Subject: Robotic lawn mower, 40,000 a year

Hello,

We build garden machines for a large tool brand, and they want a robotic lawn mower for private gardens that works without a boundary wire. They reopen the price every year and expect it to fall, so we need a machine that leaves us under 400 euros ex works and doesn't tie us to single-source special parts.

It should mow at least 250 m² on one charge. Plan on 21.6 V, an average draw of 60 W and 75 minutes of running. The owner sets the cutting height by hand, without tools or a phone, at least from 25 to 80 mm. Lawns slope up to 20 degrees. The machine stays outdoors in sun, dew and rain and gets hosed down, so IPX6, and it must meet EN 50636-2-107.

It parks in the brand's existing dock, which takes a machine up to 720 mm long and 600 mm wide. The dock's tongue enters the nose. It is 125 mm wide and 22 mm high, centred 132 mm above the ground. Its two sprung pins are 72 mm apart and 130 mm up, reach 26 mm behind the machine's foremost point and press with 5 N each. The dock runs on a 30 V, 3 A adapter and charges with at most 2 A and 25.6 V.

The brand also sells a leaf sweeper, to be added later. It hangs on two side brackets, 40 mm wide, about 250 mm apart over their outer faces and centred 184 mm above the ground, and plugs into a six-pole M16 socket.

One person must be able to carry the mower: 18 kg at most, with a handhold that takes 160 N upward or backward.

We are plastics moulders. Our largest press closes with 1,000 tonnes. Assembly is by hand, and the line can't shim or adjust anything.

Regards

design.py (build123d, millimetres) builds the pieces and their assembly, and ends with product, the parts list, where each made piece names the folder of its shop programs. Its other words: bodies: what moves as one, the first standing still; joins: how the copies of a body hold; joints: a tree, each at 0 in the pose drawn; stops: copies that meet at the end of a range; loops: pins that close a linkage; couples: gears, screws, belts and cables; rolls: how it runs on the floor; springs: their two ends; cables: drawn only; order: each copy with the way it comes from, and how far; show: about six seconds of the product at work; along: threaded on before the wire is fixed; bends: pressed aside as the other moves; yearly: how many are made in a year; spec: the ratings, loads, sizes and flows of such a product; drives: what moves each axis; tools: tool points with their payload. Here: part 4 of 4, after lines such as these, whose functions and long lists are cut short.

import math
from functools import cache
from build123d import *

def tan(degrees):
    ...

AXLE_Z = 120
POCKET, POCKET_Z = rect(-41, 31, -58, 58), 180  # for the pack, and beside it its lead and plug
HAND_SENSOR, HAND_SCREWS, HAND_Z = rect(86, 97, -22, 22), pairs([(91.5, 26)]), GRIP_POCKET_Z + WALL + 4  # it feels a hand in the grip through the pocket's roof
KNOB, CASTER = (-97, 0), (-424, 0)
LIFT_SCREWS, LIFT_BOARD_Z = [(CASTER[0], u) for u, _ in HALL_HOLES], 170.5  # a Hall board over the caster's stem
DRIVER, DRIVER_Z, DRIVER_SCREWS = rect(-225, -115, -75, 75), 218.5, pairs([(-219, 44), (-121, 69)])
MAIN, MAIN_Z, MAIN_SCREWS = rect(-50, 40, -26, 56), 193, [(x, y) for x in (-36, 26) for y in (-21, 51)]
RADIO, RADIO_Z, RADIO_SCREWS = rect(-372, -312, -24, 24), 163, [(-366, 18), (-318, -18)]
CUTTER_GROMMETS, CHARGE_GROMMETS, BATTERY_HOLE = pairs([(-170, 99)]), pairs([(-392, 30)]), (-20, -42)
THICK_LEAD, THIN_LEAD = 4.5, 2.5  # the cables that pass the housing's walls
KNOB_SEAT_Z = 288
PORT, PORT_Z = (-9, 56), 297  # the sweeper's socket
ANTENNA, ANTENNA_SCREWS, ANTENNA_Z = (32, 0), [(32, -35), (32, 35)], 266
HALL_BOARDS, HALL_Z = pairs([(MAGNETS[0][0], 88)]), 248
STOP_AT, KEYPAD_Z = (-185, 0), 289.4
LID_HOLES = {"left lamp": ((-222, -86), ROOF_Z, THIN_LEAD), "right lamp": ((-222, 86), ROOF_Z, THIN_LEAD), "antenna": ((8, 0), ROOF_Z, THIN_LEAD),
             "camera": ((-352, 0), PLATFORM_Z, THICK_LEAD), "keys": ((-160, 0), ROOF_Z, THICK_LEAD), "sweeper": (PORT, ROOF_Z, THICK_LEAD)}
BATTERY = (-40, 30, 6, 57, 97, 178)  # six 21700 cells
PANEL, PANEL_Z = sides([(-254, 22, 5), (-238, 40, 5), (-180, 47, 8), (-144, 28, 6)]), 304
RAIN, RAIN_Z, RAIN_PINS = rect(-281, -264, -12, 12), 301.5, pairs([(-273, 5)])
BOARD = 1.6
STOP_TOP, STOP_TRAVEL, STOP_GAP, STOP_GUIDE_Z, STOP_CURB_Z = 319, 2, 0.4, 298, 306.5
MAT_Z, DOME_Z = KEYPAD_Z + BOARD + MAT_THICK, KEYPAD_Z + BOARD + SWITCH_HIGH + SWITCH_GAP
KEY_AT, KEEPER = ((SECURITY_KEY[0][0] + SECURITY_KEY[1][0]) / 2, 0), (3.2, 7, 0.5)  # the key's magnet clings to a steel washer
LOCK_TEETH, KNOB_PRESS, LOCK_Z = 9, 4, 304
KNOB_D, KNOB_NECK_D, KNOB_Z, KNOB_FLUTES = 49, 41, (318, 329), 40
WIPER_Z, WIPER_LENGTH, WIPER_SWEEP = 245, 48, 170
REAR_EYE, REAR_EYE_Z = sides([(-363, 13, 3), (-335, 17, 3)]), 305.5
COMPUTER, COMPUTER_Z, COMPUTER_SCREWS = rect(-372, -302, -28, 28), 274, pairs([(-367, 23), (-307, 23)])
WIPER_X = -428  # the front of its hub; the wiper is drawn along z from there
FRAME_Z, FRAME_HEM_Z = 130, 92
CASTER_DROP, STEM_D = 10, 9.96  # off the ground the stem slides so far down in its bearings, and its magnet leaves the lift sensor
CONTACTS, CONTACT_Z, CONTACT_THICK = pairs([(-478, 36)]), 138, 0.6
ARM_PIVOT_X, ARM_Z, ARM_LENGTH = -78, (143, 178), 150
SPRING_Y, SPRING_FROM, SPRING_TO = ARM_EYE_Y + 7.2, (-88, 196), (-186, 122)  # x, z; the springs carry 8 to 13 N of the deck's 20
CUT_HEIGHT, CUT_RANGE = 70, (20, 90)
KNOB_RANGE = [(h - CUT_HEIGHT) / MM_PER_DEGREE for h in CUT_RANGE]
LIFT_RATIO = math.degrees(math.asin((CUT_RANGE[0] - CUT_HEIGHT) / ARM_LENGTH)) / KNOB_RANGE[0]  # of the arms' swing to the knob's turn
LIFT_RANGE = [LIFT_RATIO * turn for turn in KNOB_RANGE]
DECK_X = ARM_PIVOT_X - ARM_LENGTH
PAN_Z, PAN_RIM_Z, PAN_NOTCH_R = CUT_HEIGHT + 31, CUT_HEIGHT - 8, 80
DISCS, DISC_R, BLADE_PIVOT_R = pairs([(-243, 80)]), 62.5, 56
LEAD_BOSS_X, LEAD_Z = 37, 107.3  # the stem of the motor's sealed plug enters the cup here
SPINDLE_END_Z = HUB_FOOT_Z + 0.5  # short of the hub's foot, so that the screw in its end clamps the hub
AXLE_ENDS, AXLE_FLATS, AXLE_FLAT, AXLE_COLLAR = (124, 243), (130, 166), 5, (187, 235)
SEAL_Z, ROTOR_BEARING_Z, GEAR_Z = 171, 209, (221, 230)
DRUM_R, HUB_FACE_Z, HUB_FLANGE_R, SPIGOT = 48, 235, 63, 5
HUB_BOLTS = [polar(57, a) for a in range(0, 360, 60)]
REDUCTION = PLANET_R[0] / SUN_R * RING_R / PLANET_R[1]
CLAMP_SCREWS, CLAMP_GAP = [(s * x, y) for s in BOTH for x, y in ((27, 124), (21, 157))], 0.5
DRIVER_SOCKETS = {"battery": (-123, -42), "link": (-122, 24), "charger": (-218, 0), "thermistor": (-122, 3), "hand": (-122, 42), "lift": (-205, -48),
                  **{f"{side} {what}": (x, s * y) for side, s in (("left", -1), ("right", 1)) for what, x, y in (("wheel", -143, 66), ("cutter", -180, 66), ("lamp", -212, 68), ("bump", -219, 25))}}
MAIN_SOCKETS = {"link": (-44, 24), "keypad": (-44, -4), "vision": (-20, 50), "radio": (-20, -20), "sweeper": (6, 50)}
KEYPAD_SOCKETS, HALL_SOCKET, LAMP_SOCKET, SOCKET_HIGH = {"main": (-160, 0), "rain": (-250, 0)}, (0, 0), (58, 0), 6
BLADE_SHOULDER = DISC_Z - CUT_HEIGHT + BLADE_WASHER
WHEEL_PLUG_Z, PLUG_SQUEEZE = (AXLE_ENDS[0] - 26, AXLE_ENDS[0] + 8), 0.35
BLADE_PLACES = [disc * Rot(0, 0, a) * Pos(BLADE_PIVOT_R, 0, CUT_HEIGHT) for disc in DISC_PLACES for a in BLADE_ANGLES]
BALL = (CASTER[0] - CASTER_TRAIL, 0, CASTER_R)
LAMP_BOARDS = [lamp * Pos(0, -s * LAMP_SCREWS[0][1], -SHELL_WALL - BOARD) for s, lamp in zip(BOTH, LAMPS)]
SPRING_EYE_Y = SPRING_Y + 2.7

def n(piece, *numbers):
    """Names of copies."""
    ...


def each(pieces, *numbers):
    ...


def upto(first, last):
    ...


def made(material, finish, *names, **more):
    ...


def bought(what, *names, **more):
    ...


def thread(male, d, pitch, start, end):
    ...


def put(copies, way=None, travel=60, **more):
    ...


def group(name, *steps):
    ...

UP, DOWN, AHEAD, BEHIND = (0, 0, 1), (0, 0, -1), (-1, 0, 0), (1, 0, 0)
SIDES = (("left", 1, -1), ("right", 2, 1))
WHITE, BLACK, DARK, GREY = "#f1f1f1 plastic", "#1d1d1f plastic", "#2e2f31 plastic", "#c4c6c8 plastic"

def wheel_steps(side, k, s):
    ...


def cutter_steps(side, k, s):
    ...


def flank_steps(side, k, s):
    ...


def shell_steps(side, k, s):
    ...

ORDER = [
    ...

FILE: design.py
    put("@caster", DOWN, 80), put("Caster clip-1", AHEAD, 90), put(n("Shell mount", 1, 2, 3, 4), UP, 30), put(n("Mount plug", 1, 2, 3, 4), DOWN, 50),

    put("Lower arm-1", path=[[0, 0, 10], [-35, 0, 0], [0, 0, 50]]), put("Height cam-1", UP, 70), put("Upper arm-1", UP, 30),
    put(n("Arm pin", 1, 3), (0, -1, 0), 40), put(n("Arm pin", 2, 4), (0, 1, 0), 40), put("Spring pin-1", (0, 1, 0), 12), put("Spring pin-2", (0, -1, 0), 12),
    put(n("Pin clip", 1, 2, 3, 4), path=[[-12, 0, 0], [0, 0, 0.1]]), put("Height shaft-1", UP, 50), put("Shaft clip-1", AHEAD, 30),
    group("deck", put("Deck pan-1"), put("Spring pin-3", (0, 1, 0), 12), put("Spring pin-4", (0, -1, 0), 12), *(step for side in SIDES for step in cutter_steps(*side)),
          put(each("Inner guard rod, Outer guard rod", 1, 2), DOWN, 40), put(n("Rod nut", *upto(1, 8)), UP, 40)),
    put("@deck", DOWN, 140), put(n("Deck pin", 1, 2), (0, -1, 0), 240), put(n("Pin clip", 5, 6), AHEAD, 30),
    put("Deck spring-1", (0, -1, 0), 6), put("Deck spring-2", (0, 1, 0), 6), put(n("Pin clip", *upto(7, 10)), AHEAD, 12),
    put(n("Charging contact", 1, 2), UP, 40), put(n("Contact screw", 1, 2), UP, 30),
    group("tub", put("Chassis-1"), put("Breather-1", UP, 30), put(each("Large grommet, Small grommet", 1, 2), UP, 100), *(step for side in SIDES for step in flank_steps(*side)),
          put("Battery inlet-1", DOWN, 110), put(n("Inlet screw", 1, 2), DOWN, 110), put("Grip-1", BEHIND, 50), put(n("Grip screw", 1, 2), path=[[-60, 0, 0], [0, 0, 90]]), put(n("Rail screw", 1, 2), DOWN, 40),
          put("Hand sensor-1", UP, 30), put("Hall board-3", UP, 90), put(n("Small screw", *upto(11, 14)), UP, 90)),
    put("@tub", UP, 230), put(n("Frame screw", *upto(1, 6)) + n("Tower screw", 1, 2), UP, 110), put("Shaft seal-1", UP, 110),
    put(each("Driver board, Main board, Radio module"), UP, 130), put(n("Board screw", *upto(1, 10)), UP, 130),
    *(step for side in SIDES for step in wheel_steps(*side)), put("Housing seal-1", UP, 130),
    group("keypad", put("Keypad board-1"), put("Keypad-1", UP, 20)), group("computer", put("Vision computer-1"), put("Thermal pad-1", UP, 10)),
    group("spine", put("Spine-1"), put(n("Rain electrode", 1, 2), UP, 30), put("Panel overlay-1", UP, 20), put("Key keeper-1", UP, 30), put("Stop button-1", DOWN, 70), put("Stop spring-1", DOWN, 70), put("@keypad", DOWN, 60),
          put(n("Keypad screw", *upto(1, 6)), DOWN, 50), put("Knob sleeve-1", DOWN, 70), put("Height knob-1", UP, 20), put(n("Knob screw", 1, 2), DOWN, 70)),
    group("rear cover", put("Rear cover-1"), put("Sweeper socket-1", UP, 30), put("Socket nut-1", DOWN, 90)),
    group("vision housing", put("Vision housing-1"), put("Window-1", AHEAD, 20), put("Rear camera-1", path=[[-7, 0, 0], [0, 0, -80]]), put("@computer", DOWN, 70), put(n("Camera screw", 3, 4, 5, 6), DOWN, 60)),
    group("wiper", put("Wiper-1"), put("Wiper rubber-1", BEHIND, 10), put("Wiper seal-1", BEHIND, 15)),
    group("top", put("Lid-1"), put("Shaft seal-2", DOWN, 90), put(n("Large grommet", 5, 6, 7) + n("Small grommet", 3, 4, 5), UP, 70), put(n("Hall board", 1, 2), DOWN, 70), put(n("Small screw", 1, 2, 3, 4), DOWN, 70), put("Antenna-1", UP, 50), put(n("Board screw", 11, 12), UP, 50),
          put(each("Wiper servo, Servo shaft"), UP, 70), put(n("Small screw", 9, 10), UP, 70), put("Stereo camera-1", UP, 60), put(n("Camera screw", 1, 2), UP, 60), put("Vision gasket-1", UP, 70), put("@vision housing", UP, 80),
          put(n("Vision screw", 1, 2), UP, 40), put(n("Hood seal", 1, 2), UP, 40), put("Hood-1", UP, 50), put(n("Vision screw", 3, 4), DOWN, 110), put("@wiper", AHEAD, 40), put("Wiper screw-1", AHEAD, 40),
          put("Knob spring-1", UP, 40), put("@spine", UP, 80), put(n("Spine screw", 1, 2, 3, 4), DOWN, 110), put("@rear cover", UP, 110), put(n("Rear cover screw", 1, 2, 3, 4), DOWN, 110)),
    put("@top", UP, 150), put(n("Lid screw", *upto(1, 8)) + n("Sealed lid screw", 1, 2, 3, 4), UP, 140), put(n("Sealed lid screw", 5, 6), DOWN, 250),
    group("shell", put("Shell-1"), put("Nose band-1", AHEAD, 320), *(put(n(f"Nose {what}", 1, 2), path=[[20, 0, 0], [0, 0, -80]]) for what in ("washer", "screw")), *(step for side in SIDES for step in shell_steps(*side)),
          put(n("Ball stud", 1, 2, 3, 4), DOWN, 150), put(n("Magnet", 1, 2), DOWN, 210)),
    put("@shell", path=[[0, 0, 20], [-12, 0, 0], [0, 0, 260]]),
    group("pack", put("Battery-1"), put("Battery pad-1", UP, 10)), put("@pack", DOWN, 180), put("Battery plug-1", DOWN, 110),
    group("battery cover", put("Battery cover-1"), put("Battery gasket-1", UP, 10)), put("@battery cover", DOWN, 110), put(n("Battery cover screw", *upto(1, 6)), DOWN, 110),
    group("key", put("Security key-1"), put("Magnet-3", DOWN, 10)), put("@key", UP, 40)]

# The shell, with its band, trim and lamps, gives about 6 mm to a bump on its rubber posts, which the lid's two Hall boards read; it stands with the chassis
BODIES = {"chassis": ["Frame-1"], "height shaft": each("Height shaft, Shaft clip, Height cam"), "knob": [*each("Height knob, Knob sleeve"), *n("Knob screw", 1, 2)],
          "stop button": ["Stop button-1"], "key": ["Security key-1", "Magnet-3"], "wiper": each("Wiper, Wiper rubber, Wiper seal, Servo shaft, Wiper screw"), "upper arm": ["Upper arm-1"], "lower arm": ["Lower arm-1"],
          "deck": ["Deck pan-1", *each("Deck pin, Inner guard rod, Outer guard rod, Motor base, Motor cap, Motor O-ring, Cutter plug, Cutter stator", 1, 2), *n("Spring pin", 3, 4), *n("Pin clip", 5, 6, 9, 10), *n("Spindle bearing outer", 1, 2, 3, 4), *n("Motor screw", *upto(1, 6)), *n("Rod nut", *upto(1, 8))],
          "caster rings": n("Caster bearing inner", 1, 2), "caster": [*each("Caster carrier, Caster stem, Caster pin"), "Magnet-4", *n("Caster clip", 1, 2), *n("Caster bearing inner", 3, 4)],
          "caster wheel": [*each("Caster wheel, Caster tyre, Caster cap"), *n("Caster bearing outer", 3, 4), *n("Caster screw", 1, 2, 3)], **{f"blade {k}": n("Blade", k) for k in upto(1, 6)}}


def hinge(name, on, moves, at, axis, **more):
    return {"name": name, "type": "hinge", "on": on, "moves": moves, "at": list(at), "axis": list(axis), **more}


def slide(name, on, moves, at, span, **more):
    return {"name": name, "type": "slide", "on": on, "moves": moves, "at": list(at), "axis": list(UP), "range": span, **more}


JOINTS = [hinge("height", "chassis", "height shaft", (*KNOB, KNOB_SEAT_Z), UP, range=KNOB_RANGE, after={"press": -KNOB_PRESS}, holds_by=["Knob sleeve-1", "Spine-1"]),
          slide("press", "height shaft", "knob", (*KNOB, LOCK_Z), [-KNOB_PRESS, 0]),
          hinge("lift", "chassis", "upper arm", (ARM_PIVOT_X, 0, ARM_Z[1]), (0, 1, 0), range=LIFT_RANGE), hinge("lower arm", "chassis", "lower arm", (ARM_PIVOT_X, 0, ARM_Z[0]), (0, 1, 0), range=LIFT_RANGE),
          hinge("deck", "upper arm", "deck", (DECK_X, 0, ARM_Z[1]), (0, -1, 0), range=LIFT_RANGE),
          slide("stop", "chassis", "stop button", (*STOP_AT, PANEL_Z), [-STOP_TRAVEL, 0]), slide("key", "chassis", "key", (*KEY_AT, PANEL_Z), [0, 30], loose=True),
          hinge("wiper", "chassis", "wiper", (WIPER_X + 13, 0, WIPER_Z), AHEAD, range=[0, WIPER_SWEEP]),
          hinge("caster swivel", "chassis", "caster rings", (*CASTER, FRAME_Z), UP), slide("caster drop", "caster rings", "caster", (*CASTER, FRAME_Z), [-CASTER_DROP, 0], holds_by="load", lifted=True),
          hinge("caster roll", "caster", "caster wheel", BALL, (0, -1, 0))]
JOINS = [["Caster pin-1", "Caster carrier-1", "press"], ["Caster stem-1", "Caster carrier-1", "press"], ["Magnet-4", "Caster stem-1", "glue"], ["Window-1", "Vision housing-1", "glue"], ["Rear camera-1", "Vision housing-1", "glue"],
         ["Panel overlay-1", "Spine-1", "glue"], ["Magnet-1", "Shell-1", "glue"], ["Magnet-2", "Shell-1", "glue"], ["Magnet-3", "Security key-1", "glue"], ["Battery pad-1", "Battery-1", "glue"],
         ["Vision gasket-1", "Lid-1", "glue"], ["Breather-1", "Chassis-1", "snap"], ["Shaft seal-1", "Chassis-1", "press"], ["Shaft seal-2", "Lid-1", "press"],
         ["Keypad-1", "Keypad board-1", "glue"], ["Thermal pad-1", "Vision computer-1", "glue"], ["Key keeper-1", "Spine-1", "glue"], ["Wiper rubber-1", "Wiper-1", "glue"],
         ["Battery plug-1", "Battery inlet-1", "press"],  # its sprung contacts hold it
         *([f"Caster bearing outer-{k}", "Frame-1" if k < 3 else "Caster wheel-1", "press"] for k in upto(1, 4)),
         ["Caster tyre-1", "Caster wheel-1", "press"],
         *([f"Spring pin-{k}", "Frame-1" if k < 3 else "Deck pan-1", "press"] for k in upto(1, 4)),
         *([f"{size} grommet-{k}", "Chassis-1" if k <= in_tub else "Lid-1", "snap"] for size, in_tub in (("Large", 4), ("Small", 2)) for k in upto(1, in_tub + 3)),
         *([f"Shell mount-{k}", other, "snap"] for k in upto(1, 4) for other in ("Frame-1", f"Ball stud-{k}")), *([f"Mount plug-{k}", f"Shell mount-{k}", "press"] for k in upto(1, 4))]
DRIVES = [{"joint": "wiper", "by": ["Wiper servo-1", "Servo shaft-1"], "rated": 0.15, "peak": 0.4, "speed": 180}]
# The cam's ramp has a constant lead and no teeth: the deck's weight keeps the arm's finger on it, and the deck can float up from it
COUPLES = [{"follows": "lift", "drive": "height", "ratio": LIFT_RATIO, "between": ["Upper arm-1", "Height cam-1"]}]
for side, k, s in SIDES:
    three, two = upto(3 * k - 2, 3 * k), (2 * k - 1, 2 * k)
    BODIES[f"{side} wheel"] = [*each("Tyre, Rim, Wheel ring, Wheel face, Wheel cap, Hub shell, Hub cover, Hub O-ring, Lip seal, Ring gear", k), *n("Wheel bearing outer", *two),
                               *n("Wheel bolt", *upto(6 * k - 5, 6 * k)), *n("Face screw", *upto(4 * k - 3, 4 * k))]
    BODIES[f"{side} rotor"] = [*each("Hub rotor, Sun gear", k), *n("Rotor bearing outer", *two)]
    BODIES[f"{side} disc"] = [*each("Cutter rotor, Spindle spacer, Disc hub, Cutting disc", k), *n("Spindle bearing inner", *two), *each("Disc screw, Blade insert, Blade washer, Blade screw", *three), f"Disc screw-{6 + k}"]
    JOINTS += [hinge(f"{side} {part}", "chassis", f"{side} {part}", (0, s * GEAR_Z[0], AXLE_Z), (0, -1, 0)) for part in ("wheel", "rotor")]
    JOINTS += [hinge(f"{side} disc", "deck", f"{side} disc", (*DISCS[k - 1], PAN_Z), UP), *(hinge(f"blade {b}", f"{side} disc", f"blade {b}", BLADE_PLACES[b - 1].position, UP) for b in three)]
    COUPLES += [{"follows": f"{side} rotor", "drive": f"{side} wheel", "ratio": -REDUCTION, "between": [f"Sun gear-{k}", f"Ring gear-{k}"], "unit": True}]
    DRIVES += [{"joint": f"{side} wheel", "by": [f"Hub stator-{k}", f"Hub rotor-{k}"], "rated": 5, "peak": 12, "speed": 290},
               {"joint": f"{side} disc", "by": [f"Cutter stator-{k}", f"Cutter rotor-{k}"], "rated": 0.15, "peak": 0.4, "speed": 19200}]
    JOINS += [[f"{a}-{k}", f"{b}-{k}", how] for a, b, how in (("Hub stator", "Axle", "glue"), ("Sun gear", "Hub rotor", "press"), ("Wheel plug", "Axle", "press"), ("Lip seal", "Hub shell", "press"),
                                                             ("Wheel cap", "Wheel face", "weld"), ("Cutter stator", "Motor base", "glue"), ("Cutter plug", "Motor base", "press"), ("Disc hub", "Cutter rotor", "press"))]
    JOINS += [[f"Rain electrode-{k}", "Spine-1", "press"], [f"{side.title()} rub strip-1", "Shell-1", "snap"], [f"Axle clamp-{k}", f"Axle-{k}", "clamp"], [f"{side.title()} lamp lens-1", "Shell-1", "glue"],
              *([f"Blade insert-{b}", f"Cutting disc-{k}", "press"] for b in three),  # knurled, and set in hot
              *([f"{ring}-{b}", f"{seat}-{k}", "press"] for b in two for ring, seat in (("Rotor bearing outer", "Hub rotor"), ("Rotor bearing inner", "Axle"), ("Spindle bearing outer", "Motor base"), ("Spindle bearing inner", "Cutter rotor")))]


def cable(d, *way, finish="black rubber"):
    """A cable along straight runs with round bends; a corner that is not on the chassis names its body."""
    points, through = [Vector(*p[:3]) for p in way], []
    runs = [b - a for a, b in zip(points, points[1:])]
    for k, point in enumerate(points):
        before, after = runs[max(k - 1, 0)], runs[min(k, len(runs) - 1)]
        lead = min(3.1 * d * tan(before.get_angle(after) / 2), before.length * (0.45 if k > 1 else 0.9), after.length * (0.45 if k < len(runs) - 1 else 0.9))
        ends = [(before, -lead), (after, lead)] if lead > 0.5 else [(after, 0)]
        through += [[(*way[k][3:], "chassis")[0], list(point + run.normalized() * step), list(run.normalized())] for run, step in ends]
    return {"d": d, "finish": finish, "through": through}


def plug(spot, board_z, rise):
    """From a socket on a board straight up to z = rise."""
    return (*spot, board_z + BOARD + SOCKET_HIGH), (*spot, rise)


def to_driver(name, rise):
    return plug(DRIVER_SOCKETS[name], DRIVER_Z, rise)[::-1]


def to_main(name, rise):
    return plug(MAIN_SOCKETS[name], MAIN_Z, rise)[::-1]


def side_cables(side, k, s):
    (mx, my), (gx, gy), (cx, cy), (lx, ly) = DISCS[k - 1], CUTTER_GROMMETS[k - 1], CHARGE_GROMMETS[k - 1], LID_HOLES[f"{side} lamp"][0]
    lamp, lamp_way = (tuple((LAMP_BOARDS[k - 1] * Pos(*LAMP_SOCKET, -depth)).position) for depth in (SOCKET_HIGH, SOCKET_HIGH + 9))
    hall = (*HALL_BOARDS[k - 1], HALL_Z - BOARD - SOCKET_HIGH)
    return [cable(THICK_LEAD, (0, s * 202, AXLE_Z - s * 18), (0, s * 199.5, AXLE_Z), (0, s * AXLE_ENDS[0], AXLE_Z)),
            cable(THICK_LEAD, (0, s * WHEEL_PLUG_Z[0], AXLE_Z), (0, s * 63.6, AXLE_Z), (0, s * 65, 195), (-50, s * 66, 243), *to_driver(f"{side} wheel", 243)),
            cable(THICK_LEAD, (mx + 19, my, 106.3, "deck"), (mx + 27, my, LEAD_Z, "deck"), (mx + LEAD_BOSS_X, my, LEAD_Z, "deck")),
            cable(THICK_LEAD, (mx + LEAD_BOSS_X + AXLE_ENDS[0] - WHEEL_PLUG_Z[0], my, LEAD_Z, "deck"), (gx + 38, my - s * 6, LEAD_Z, "deck"), (gx + 38, gy, 122), (gx, gy, 122), (gx, gy, 205), (-180, s * 95, 244),
                  *to_driver(f"{side} cutter", 244)),  # its loop takes up the deck's travel
            cable(THIN_LEAD, (CONTACTS[0][0] + 5, s * 36, CONTACT_Z + 1.9), (-440, s * 36, 139), (cx, cy, 139), (cx, cy, 188), (-300, s * 18, 190), (-262, s * 2, 236), (-218, s * 2, 236), (-218, s * 2, DRIVER_Z + BOARD + SOCKET_HIGH),
                  finish="#b02020 rubber" if s < 0 else "black rubber"),
            cable(THIN_LEAD, lamp, lamp_way, (-290, s * 148, 146), (-232, s * 142, 146), (-228, s * 136, 222), (lx, s * 108, 272), (lx, ly, 272), (lx, ly, 238), (-232, s * 100, 190), (-284, s * 100, 190),
                  (-284, s * 78, 208), (-238, s * 70, 240), *to_driver(f"{side} lamp", 240)),
            cable(2.5, hall, (*hall[:2], 226), (-300, s * 86, 218), (-350, s * 62, 208), (-350, s * 38, 208), (-286, s * 34, 214), (-250, s * 34, 237), *to_driver(f"{side} bump", 237))]


# Supply rails: pack 21.6 V, 15 A fuse on the driver board (20 A in the pack) - four motor bridges; dock (on a 30 V 3 A adapter; 2 A, 25.6 V at most) - charging contacts, charge switch, blocking diode, pack.
# The driver's controller opens the charge switch at 25.0 V, and whenever the pack's thermistor is outside 0 to 45 C.
# From pack or dock: 12 V 2 A (driver board) - vision computer and sweeper socket; 5 V 2 A (driver board) - Hall sensors, lamps, radio, wiper servo; 3.3 V 0.3 A (each board) - controllers, inertial unit, keys.
# The power key or the dock starts these rails, and the driver's controller holds them on; switched off, the mower takes 0.3 mA.
# Wheel and cutter motors (2.4 A, 6.7 A peak): an MC33035 and six MOSFETs each on the driver board; one cable each, with a sealed plug at the motor, for three phases, three Hall sensors and the cutter's thermistor.
# Each bridge has a 15 milliohm shunt, which limits its current and which the controller reads through an amplifier, 0.3 V an ampere, to find a stall or thick grass.
# Shorting the phases brakes them, each wheel by itself and the two cutters together; there is no holding brake. Bump sensors, lift sensor, hand sensor, side lamps: driver board.
# The blades stop when the caster drops, a hand is in the grip, or the inertial unit tilts past 30 degrees.
# Keys, lamps and rain electrodes: keypad board - main board. Cameras and wiper servo: vision computer - main board. Antenna: radio module - main board.
# Stop circuit: the security key's reed switch and the two normally closed stop switches feed, in series, a line that runs through main board and link to the gates of all four bridges.
# An open switch or a broken wire lets it fall, which brakes every motor; the driver's controller then keeps the bridges off until the start key is pressed.
# The leads between lid and tub have loops that let them be plugged with the lid 130 mm over its seat, and the lamps' leads with the shell 200 mm over its own.
CABLES = [
    *(lead for side in SIDES for lead in side_cables(*side)),
    cable(5, (BATTERY_HOLE[0], BATTERY[2], 130), (*BATTERY_HOLE, 130), (*BATTERY_HOLE, POCKET_Z - 12)),
    cable(5, (*BATTERY_HOLE, POCKET_Z + 11), (*BATTERY_HOLE, 246), *to_driver("battery", 246)),
    cable(1.5, (BATTERY_HOLE[0] + 6, BATTERY_HOLE[1], POCKET_Z + 11), (BATTERY_HOLE[0] + 6, BATTERY_HOLE[1], 208), (-58, -36, 222), (-84, 12, 234), (-106, 12, 234), *to_driver("thermistor", 234)),
    cable(2.5, (*CASTER, LIFT_BOARD_Z + BOARD + SOCKET_HIGH), (*CASTER, 196), (-380, -48, 198), (-292, -50, 200), (-256, -54, 236), *to_driver("lift", 236)),
    cable(2.5, (HAND_SENSOR[0][0], 15, HAND_Z - 1), (76, 15, HAND_Z - 1), (56, 15, 246), (-60, 34, 245), *to_driver("hand", 244)),
    cable(3.5, *to_main("link", 240)[::-1], *to_driver("link", 240)),
    cable(THICK_LEAD, (*KEYPAD_SOCKETS["main"], KEYPAD_Z - SOCKET_HIGH), (*KEYPAD_SOCKETS["main"], 239), (KNOB[0], -12, 240), (2, -10, 245), (2, -6, 215), *to_main("keypad", 215)),
    *(cable(1.2, (x, y, RAIN_Z - 12), (x, y, 277), (KEYPAD_SOCKETS["rain"][0], y / 5, 277), (KEYPAD_SOCKETS["rain"][0], y / 5, KEYPAD_Z - SOCKET_HIGH)) for x, y in RAIN_PINS),
    cable(THICK_LEAD, (*LID_HOLES["camera"][0], COMPUTER_Z), (*LID_HOLES["camera"][0], 215), (-296, 10, 215), (-272, 14, 250), (-150, 42, 250), *to_main("vision", 250)),
    cable(2.5, (-403, 0, 268), (-385, 0, 262), (-364, 0, 262), (-364, 0, COMPUTER_Z)),
    cable(1.2, (-344, 0, REAR_EYE_Z - 2), (-351, 0, REAR_EYE_Z - 4), (-351, 0, COMPUTER_Z + 5)),
    cable(2.5, (WIPER_X + 34.2, -12, WIPER_Z), (-360, -12, WIPER_Z), (-360, -12, COMPUTER_Z)),
    cable(2.5, (-324, -3, RADIO_Z + 4.2), (-324, -6, 208), (-290, -16, 208), (-268, -20, 251), (-100, -22, 251), *to_main("radio", 240)),
    cable(THIN_LEAD, (*LID_HOLES["antenna"][0], ANTENNA_Z), (*LID_HOLES["antenna"][0], 244), (-30, -28, 252), (-272, -27, 252), (-296, -24, 214), (-347, -12, 200), (-347, -12, RADIO_Z + 4.6), finish="grey rubber"),
    cable(THICK_LEAD, (*PORT, PORT_Z - 16), (*PORT, 236), (44, 46, 230), (44, -8, 226), (14, -8, 220), *to_main("sweeper", 216))]

REDUCER = "planetary reducer 7.4:1 with stepped planets, 96 x 14"
MOTOR_PLUG = "sealed in-line connector, 9 poles, 10 A, with a stem for a 6 mm bore"
# Screws that pass the wall of the sealed body or of the vision housing: diameter, length, pitch, grams
SEALING_SCREWS = {"Frame screw": (4.2, 16, 1.4, 2.1), "Tower screw": (4.2, 13, 1.4, 1.8), "Sealed lid screw": (4.2, 13, 1.4, 1.8), "Grip screw": (3.5, 13, 1.3, 1.2), "Vision screw": (3.5, 13, 1.3, 1.2),
                  "Spine screw": (3.5, 9.5, 1.3, 1), "Rear cover screw": (3.5, 9.5, 1.3, 1)}
# The boards outside the sealed body have a conformal coat
product = {
    "name": "Wire-free robotic lawn mower with two floating discs",
    "yearly": 40000,
    "pieces": {
        **made("ASA", WHITE, "Shell", "Rear cover"), **made("ASA", "#dcdddf plastic", "Hood", "Wheel ring"), **made("ASA", "#e9e21f plastic", "Left trim", "Right trim"),
        **made("ASA", "#3a3b3d plastic", "Nose band", "Spine"), **made("ASA", DARK, "Wheel face", "Wheel cap", "Grip"), **made("ASA", GREY, "Height knob"), **made("ASA", BLACK, "Security key"),
        **made("PC-ABS", BLACK, "Lid"), **made("PC", "#b9bbbd plastic", "Panel overlay"), **made("PC", "#c8202c plastic", "Stop button"), **made("PC", "#16181a plastic", "Left lamp lens", "Right lamp lens"),
        **made("PP-GF30", DARK, "Chassis", "Frame", "Deck pan", "Battery cover", "Rim", "Motor cap"),
        **made("PA6-GF30", DARK, "Left sweeper post", "Right sweeper post", "Lower arm", "Upper arm", "Cutting disc"), **made("PA6-GF30", BLACK, "Caster wheel", "Caster cap"),
        **made("acetal (POM)", GREY, "Knob sleeve", "Height cam"), **made("ASA", "#4a4b4d plastic", "Wiper"), **made("TPE", "#262728 rubber", "Left rub strip", "Right rub strip"),
        **made("rubber NR", "#232324 rubber", "Tyre", "Caster tyre"), **made("rubber EPDM", "black rubber", "Shell mount", "Wiper rubber"), **made("silicone", "#b9bbbd rubber", "Keypad"),
        **made("foam", "black foam", "Vision gasket"), **made("foam", "#b9bbbd foam", "Battery gasket"),
        **made("aluminium A380", "#55575a paint", "Vision housing"), **made("aluminium A380", "#222224 paint", "Caster carrier", "Hub cover", "Axle clamp"), **made("aluminium A380", "aluminium", "Motor base"),
        **made("aluminium A380", "#222224 paint", "Hub shell", threads=[thread(False, 4, 0.7, (*p, HUB_FACE_Z), (*p, HUB_FACE_Z - 7)) for p in HUB_BOLTS]),
        **made("aluminium A380", "#222224 paint", "Axle housing", threads=[thread(False, 5, 0.8, (*p, AXLE_Z), (*p, AXLE_Z + 11)) for p in CLAMP_SCREWS]),
        **made("aluminium A380", "aluminium", "Disc hub"), **made("free-cutting steel 11SMnPb30", "steel", "Spindle spacer"),
        **made("alloy steel 42CrMo4", "zinc steel", "Axle"), **made("mild steel S235", "zinc steel", "Nut plate"), **made("stainless steel 303", "stainless steel", "Height shaft", "Caster pin", "Caster stem"),
        **made("stainless steel 304", "stainless steel", "Arm pin", "Deck pin", "Spring pin", "Rain electrode", "Inner guard rod", "Outer guard rod", "Knob spring", "Stop spring"),
        **made("stainless steel 420", "stainless steel", "Blade"), **made("phosphor bronze", "nickel", "Charging contact"),
        **made("FR4", "green", "Driver board", "Main board", "Keypad board", "Hall board", "Lamp board"),
        **bought("TAPPING 2.2x6.5", "Small screw"), **bought("TAPPING 2.9x6.5", "Contact screw", "Trim screw"), **bought("ISO7089 M3", "Trim washer", "Key keeper"), **bought("ISO7089 M4", "Nose washer"),
        **bought("TAPPING 2.9x9.5", "Board screw", "Inlet screw", "Keypad screw", "Knob screw", "Camera screw", "Caster screw"),
        **bought("TAPPING 3.5x9.5", "Nose screw"), **bought("TAPPING 3.5x13", "Face screw", "Rail screw"), **bought("TAPPING 3.5x16", "Motor screw"),
        **bought("TAPPING 4.2x13", "Lid screw", "Post screw", finish="blackened steel"), **bought("TAPPING 4.2x16", "Battery cover screw"),
        **{name: {"bought": f"thread-forming pan-head sealing screw {d} x {length}, with an O-ring captive under its head, stainless", "material": "stainless steel 304", "finish": "stainless steel", "grams": grams,
                  "threads": [thread(True, d, -pitch, (0, 0, 0), (0, 0, -length))]} for name, (d, length, pitch, grams) in SEALING_SCREWS.items()},
        **bought("countersunk hexagon socket sealing screw M5 x 14, with an O-ring captive under its head, stainless", "Axle screw", material="stainless steel 304", finish="stainless steel", grams=2.5,
                 threads=[thread(True, 5, 0.8, (0, 0, -3.1), (0, 0, -14))]),
        **bought("ISO4762 M2x10", "Wiper screw"), **bought("ISO4762 M5x14", "Clamp screw"),
        **bought("ISO10511 M4", "Rod nut"), **bought("INSERT M4x8", "Blade insert"), **bought("MAGNET 6x3", "Magnet"),
        **{name: {"bought": f"flanged button-head screw M4 x {length} with locking patch, stainless", "material": "stainless steel 304", "finish": "stainless steel", "grams": grams,
                  "threads": [thread(True, 4, 0.7, (0, 0, 0), (0, 0, -length))]} for name, length, grams in (("Wheel bolt", 14, 1.9), ("Disc screw", 8, 1.4))},
        **bought("DIN6799 5", "Pin clip"), **bought("DIN6799 7", "Shaft clip"), **bought("DIN6799 8", "Caster clip"), **bought("ORING 6x1.5", "Flange seal"), **bought("ORING 7x1", "Wiper seal"), **bought("ORING 93.3x1.5", "Hub O-ring"),
        **bought("ORING 62x1.5", "Motor O-ring"), **bought("ORING 4x1", "Hood seal"), **bought("silicone sponge cord 3.5 x 3.5, closed cells, spliced to a ring", "Housing seal", material="foam", finish="#b9bbbd foam", grams=6),
        **bought("self-adhesive thermal pad 24 x 12 x 1, 3 W/mK", "Thermal pad", material="silicone", finish="#8fa3b8 rubber", grams=1),
        **bought("capacitive touch sensor 3.3 V, potted", "Hand sensor", material="ABS", finish=BLACK, grams=3), **bought("blind plug for a 14 mm hole", "Mount plug", material="PA6", finish=BLACK, grams=1),
        **{f"{name} bearing {ring}": {"bought": f"ball bearing {size}-2RS", "material": "bearing steel 100Cr6", "finish": "steel", "grams": round(grams * share, 1)}
           for name, size, grams in (("Wheel", 6001, 22), ("Rotor", 6802, 7), ("Caster", 6000, 19), ("Spindle", 608, 12)) for ring, share in (("inner", 0.3), ("outer", 0.7))},
        **bought("shoulder screw M4 for mower blades with locking patch, stainless", "Blade screw", material="stainless steel 304", finish="stainless steel", grams=2, threads=[thread(True, 4, 0.7, (0, 0, -BLADE_SHOULDER), (0, 0, -8))]),
        **bought("shim washer DIN 988 6 x 12 x 0.5, stainless", "Blade washer", material="stainless steel 304", finish="stainless steel", grams=0.3),
        **bought("ball stud 13 mm with thread-forming shank 4.8, stainless", "Ball stud", material="stainless steel 304", finish="stainless steel", grams=15, threads=[thread(True, 4.8, -2.1, (0, 0, 0), (0, 0, -11))]),
        **bought("extension spring 1 x 12 x 80 with side loops, stainless, 0.11 N/mm, 3 N initial tension", "Deck spring", material="stainless spring steel 301", finish="stainless steel", grams=13),
        **bought("sealing grommet for a 14 mm hole and a 4.5 mm cable", "Large grommet", material="rubber EPDM", finish="black rubber", grams=1),
        **bought("sealing grommet for a 10 mm hole and a 2.5 mm cable", "Small grommet", material="rubber EPDM", finish="black rubber", grams=1),
        **bought("radial lip seal 12 x 28 x 7 NBR", "Lip seal", material="rubber NBR", finish="black rubber", grams=7),
        **bought("radial lip seal 8 x 14 x 4 NBR", "Shaft seal", material="rubber NBR", finish="black rubber", grams=1),
        **bought(MOTOR_PLUG, "Wheel plug", "Cutter plug", material="TPE", finish="black rubber", grams=8),
        **bought("panel connector XT60I, 30 A, with a pin for the thermistor", "Battery inlet", material="PA6", finish=BLACK, grams=7), **bought("cable connector XT60I, 30 A, with a pin for the thermistor", "Battery plug", material="PA6", finish=BLACK, grams=4),
        **bought("snap-in membrane vent for a 10 mm hole, IP67", "Breather", material="TPE", finish="black rubber", grams=1),
        **bought("self-adhesive foam pad 40 x 30 x 3", "Battery pad", material="foam", finish="black foam", grams=1),
        **bought("frameless outer-rotor BLDC motor 86 x 20, 21.6 V 40 W, 0.75 N m, with three Hall sensors", "Hub stator", material="electrical steel M270-35A", finish="copper", grams=380),
        **bought("frameless outer-rotor BLDC motor 86 x 20, 21.6 V 40 W, 0.75 N m, with three Hall sensors", "Hub rotor", material="steel", finish="blackened steel", grams=290),
        **bought(REDUCER, "Sun gear", material="steel", finish="steel", grams=10), **bought(REDUCER, "Planet carrier", material="steel", finish="steel", grams=190), **bought(REDUCER, "Ring gear", material="steel", finish="steel", grams=150),
        **bought("frameless outer-rotor BLDC motor 56 x 25 with 8 mm shaft, 21.6 V 50 W, Hall sensors and thermistor", "Cutter stator", material="electrical steel M270-35A", finish="copper", grams=165),
        **bought("frameless outer-rotor BLDC motor 56 x 25 with 8 mm shaft, 21.6 V 50 W, Hall sensors and thermistor", "Cutter rotor", material="steel", finish="blackened steel", grams=160,
                 threads=[thread(False, 4, 0.7, (0, 0, SPINDLE_END_Z), (0, 0, SPINDLE_END_Z + 10))]),
        **bought("lithium-ion battery pack 21.6 V 4.5 Ah, with protection board, thermistor and 20 A fuse", "Battery", material="ABS", finish="#30343a plastic", grams=620),
        **bought("RTK receiver module with 4G, Wi-Fi, Bluetooth and LoRa, 5 V 2 W", "Radio module", material="FR4", finish="#1c5f3a plastic", grams=30),
        **bought("multi-band GNSS antenna on a ground plane", "Antenna", material="ceramic", finish="#d8d2c0 plastic", grams=110),
        **bought("vision computer module 12 V 6 W with heat spreader", "Vision computer", material="FR4", finish="#1c5f3a plastic", grams=60),
        **bought("stereo camera module, 68 mm base, 116 degrees", "Stereo camera", material="aluminium 6061-T6", finish=BLACK, grams=55),
        **bought("colour camera module with 8 mm lens", "Rear camera", material="PC", finish=BLACK, grams=3), **bought("coated cover glass 95 x 31 x 1.5", "Window", material="glass", finish="clear", grams=10),
        **bought("waterproof micro servo 5 V, 0.4 N m", "Wiper servo", material="ABS", finish=BLACK, grams=16),
        **bought("waterproof micro servo 5 V, 0.4 N m", "Servo shaft", material="brass C360", finish="brass", grams=0.6, threads=[thread(False, 2, 0.4, (0, 0, 12), (0, 0, 18))]),
        **bought("sealed panel socket M16, 6 poles, with cap", "Sweeper socket", material="PA6", finish=BLACK, grams=14, threads=[thread(True, 16, 1, (0, 0, -1), (0, 0, -16))]),
        **bought("panel nut M16 x 1", "Socket nut", material="PA6", finish=BLACK, grams=1, threads=[thread(False, 16, 1, (0, 0, 0), (0, 0, 3))])},
    "bodies": BODIES, "joins": JOINS, "joints": JOINTS, "couples": COUPLES, "drives": DRIVES, "cables": CABLES, "order": ORDER,
    "bends": [["Keypad-1", "Stop button-1"], ["Wiper rubber-1", "Window-1"], ["Wiper rubber-1", "Vision housing-1"]],
    "loops": [{"between": ["lower arm", "deck"], "at": [DECK_X, 0, ARM_Z[0]], "axis": [0, 1, 0]}],
    "stops": [*({"joint": "height", "at": end, "between": ["Height cam-1", "Frame-1"]} for end in KNOB_RANGE),
              {"joint": "press", "at": -KNOB_PRESS, "between": ["Knob sleeve-1", "Lid-1"]}, {"joint": "press", "at": 0, "between": ["Knob sleeve-1", "Spine-1"]},
              {"joint": "stop", "at": -STOP_TRAVEL, "between": ["Stop button-1", "Keypad-1"]}, {"joint": "stop", "at": 0, "between": ["Stop button-1", "Spine-1"]},
              {"joint": "caster drop", "at": -CASTER_DROP, "between": ["Caster clip-1", "Caster bearing inner-2"]}, {"joint": "caster drop", "at": 0, "between": ["Caster stem-1", "Caster bearing inner-1"]}],
    "springs": [{"copy": "Knob spring-1", "from": ["chassis", [*KNOB, KNOB_SEAT_Z]], "to": ["knob", [*KNOB, KNOB_Z[0]]]},
                {"copy": "Stop spring-1", "from": ["chassis", [*STOP_AT, MAT_Z]], "to": ["stop button", [*STOP_AT, STOP_TOP - 2]]},
                *({"copy": f"Deck spring-{k}", "from": ["chassis", [SPRING_FROM[0], s * SPRING_EYE_Y, SPRING_FROM[1]]], "to": ["deck", [SPRING_TO[0], s * SPRING_EYE_Y, SPRING_TO[1]]]} for _, k, s in SIDES)],
    "rolls": {"along": list(AHEAD), "wheels": [["left wheel", "Tyre-1"], ["right wheel", "Tyre-2"], ["caster roll", "Caster tyre-1"]]},
    "tools": [{"on": f"Cutting disc-{k}", "at": [*DISCS[k - 1], CUT_HEIGHT], "payload_kg": 0} for k in (1, 2)],
    "show": [{"move": {"press": -KNOB_PRESS}, "seconds": 0.3}, {"move": {"height": -120}, "seconds": 1}, {"move": {"press": 0, "wiper": WIPER_SWEEP}, "seconds": 0.9},
             {"move": {"wiper": 0, "caster swivel": 180, "left disc": 720, "right disc": -720}, "seconds": 1},
             {"move": {"roll": 900, "left disc": 5040, "right disc": -5040}, "seconds": 3, "steady": True}],
    "spec": {"size": [648, 519, 330], "grams": 15600, "volts": 21.6, "watts": 60, "run_hours": 1.25, "ip": 6,  # IPX6
             "loads": [{"on": "Grip-1", "newtons": 160, "way": list(way)} for way in (UP, BEHIND)]},
}
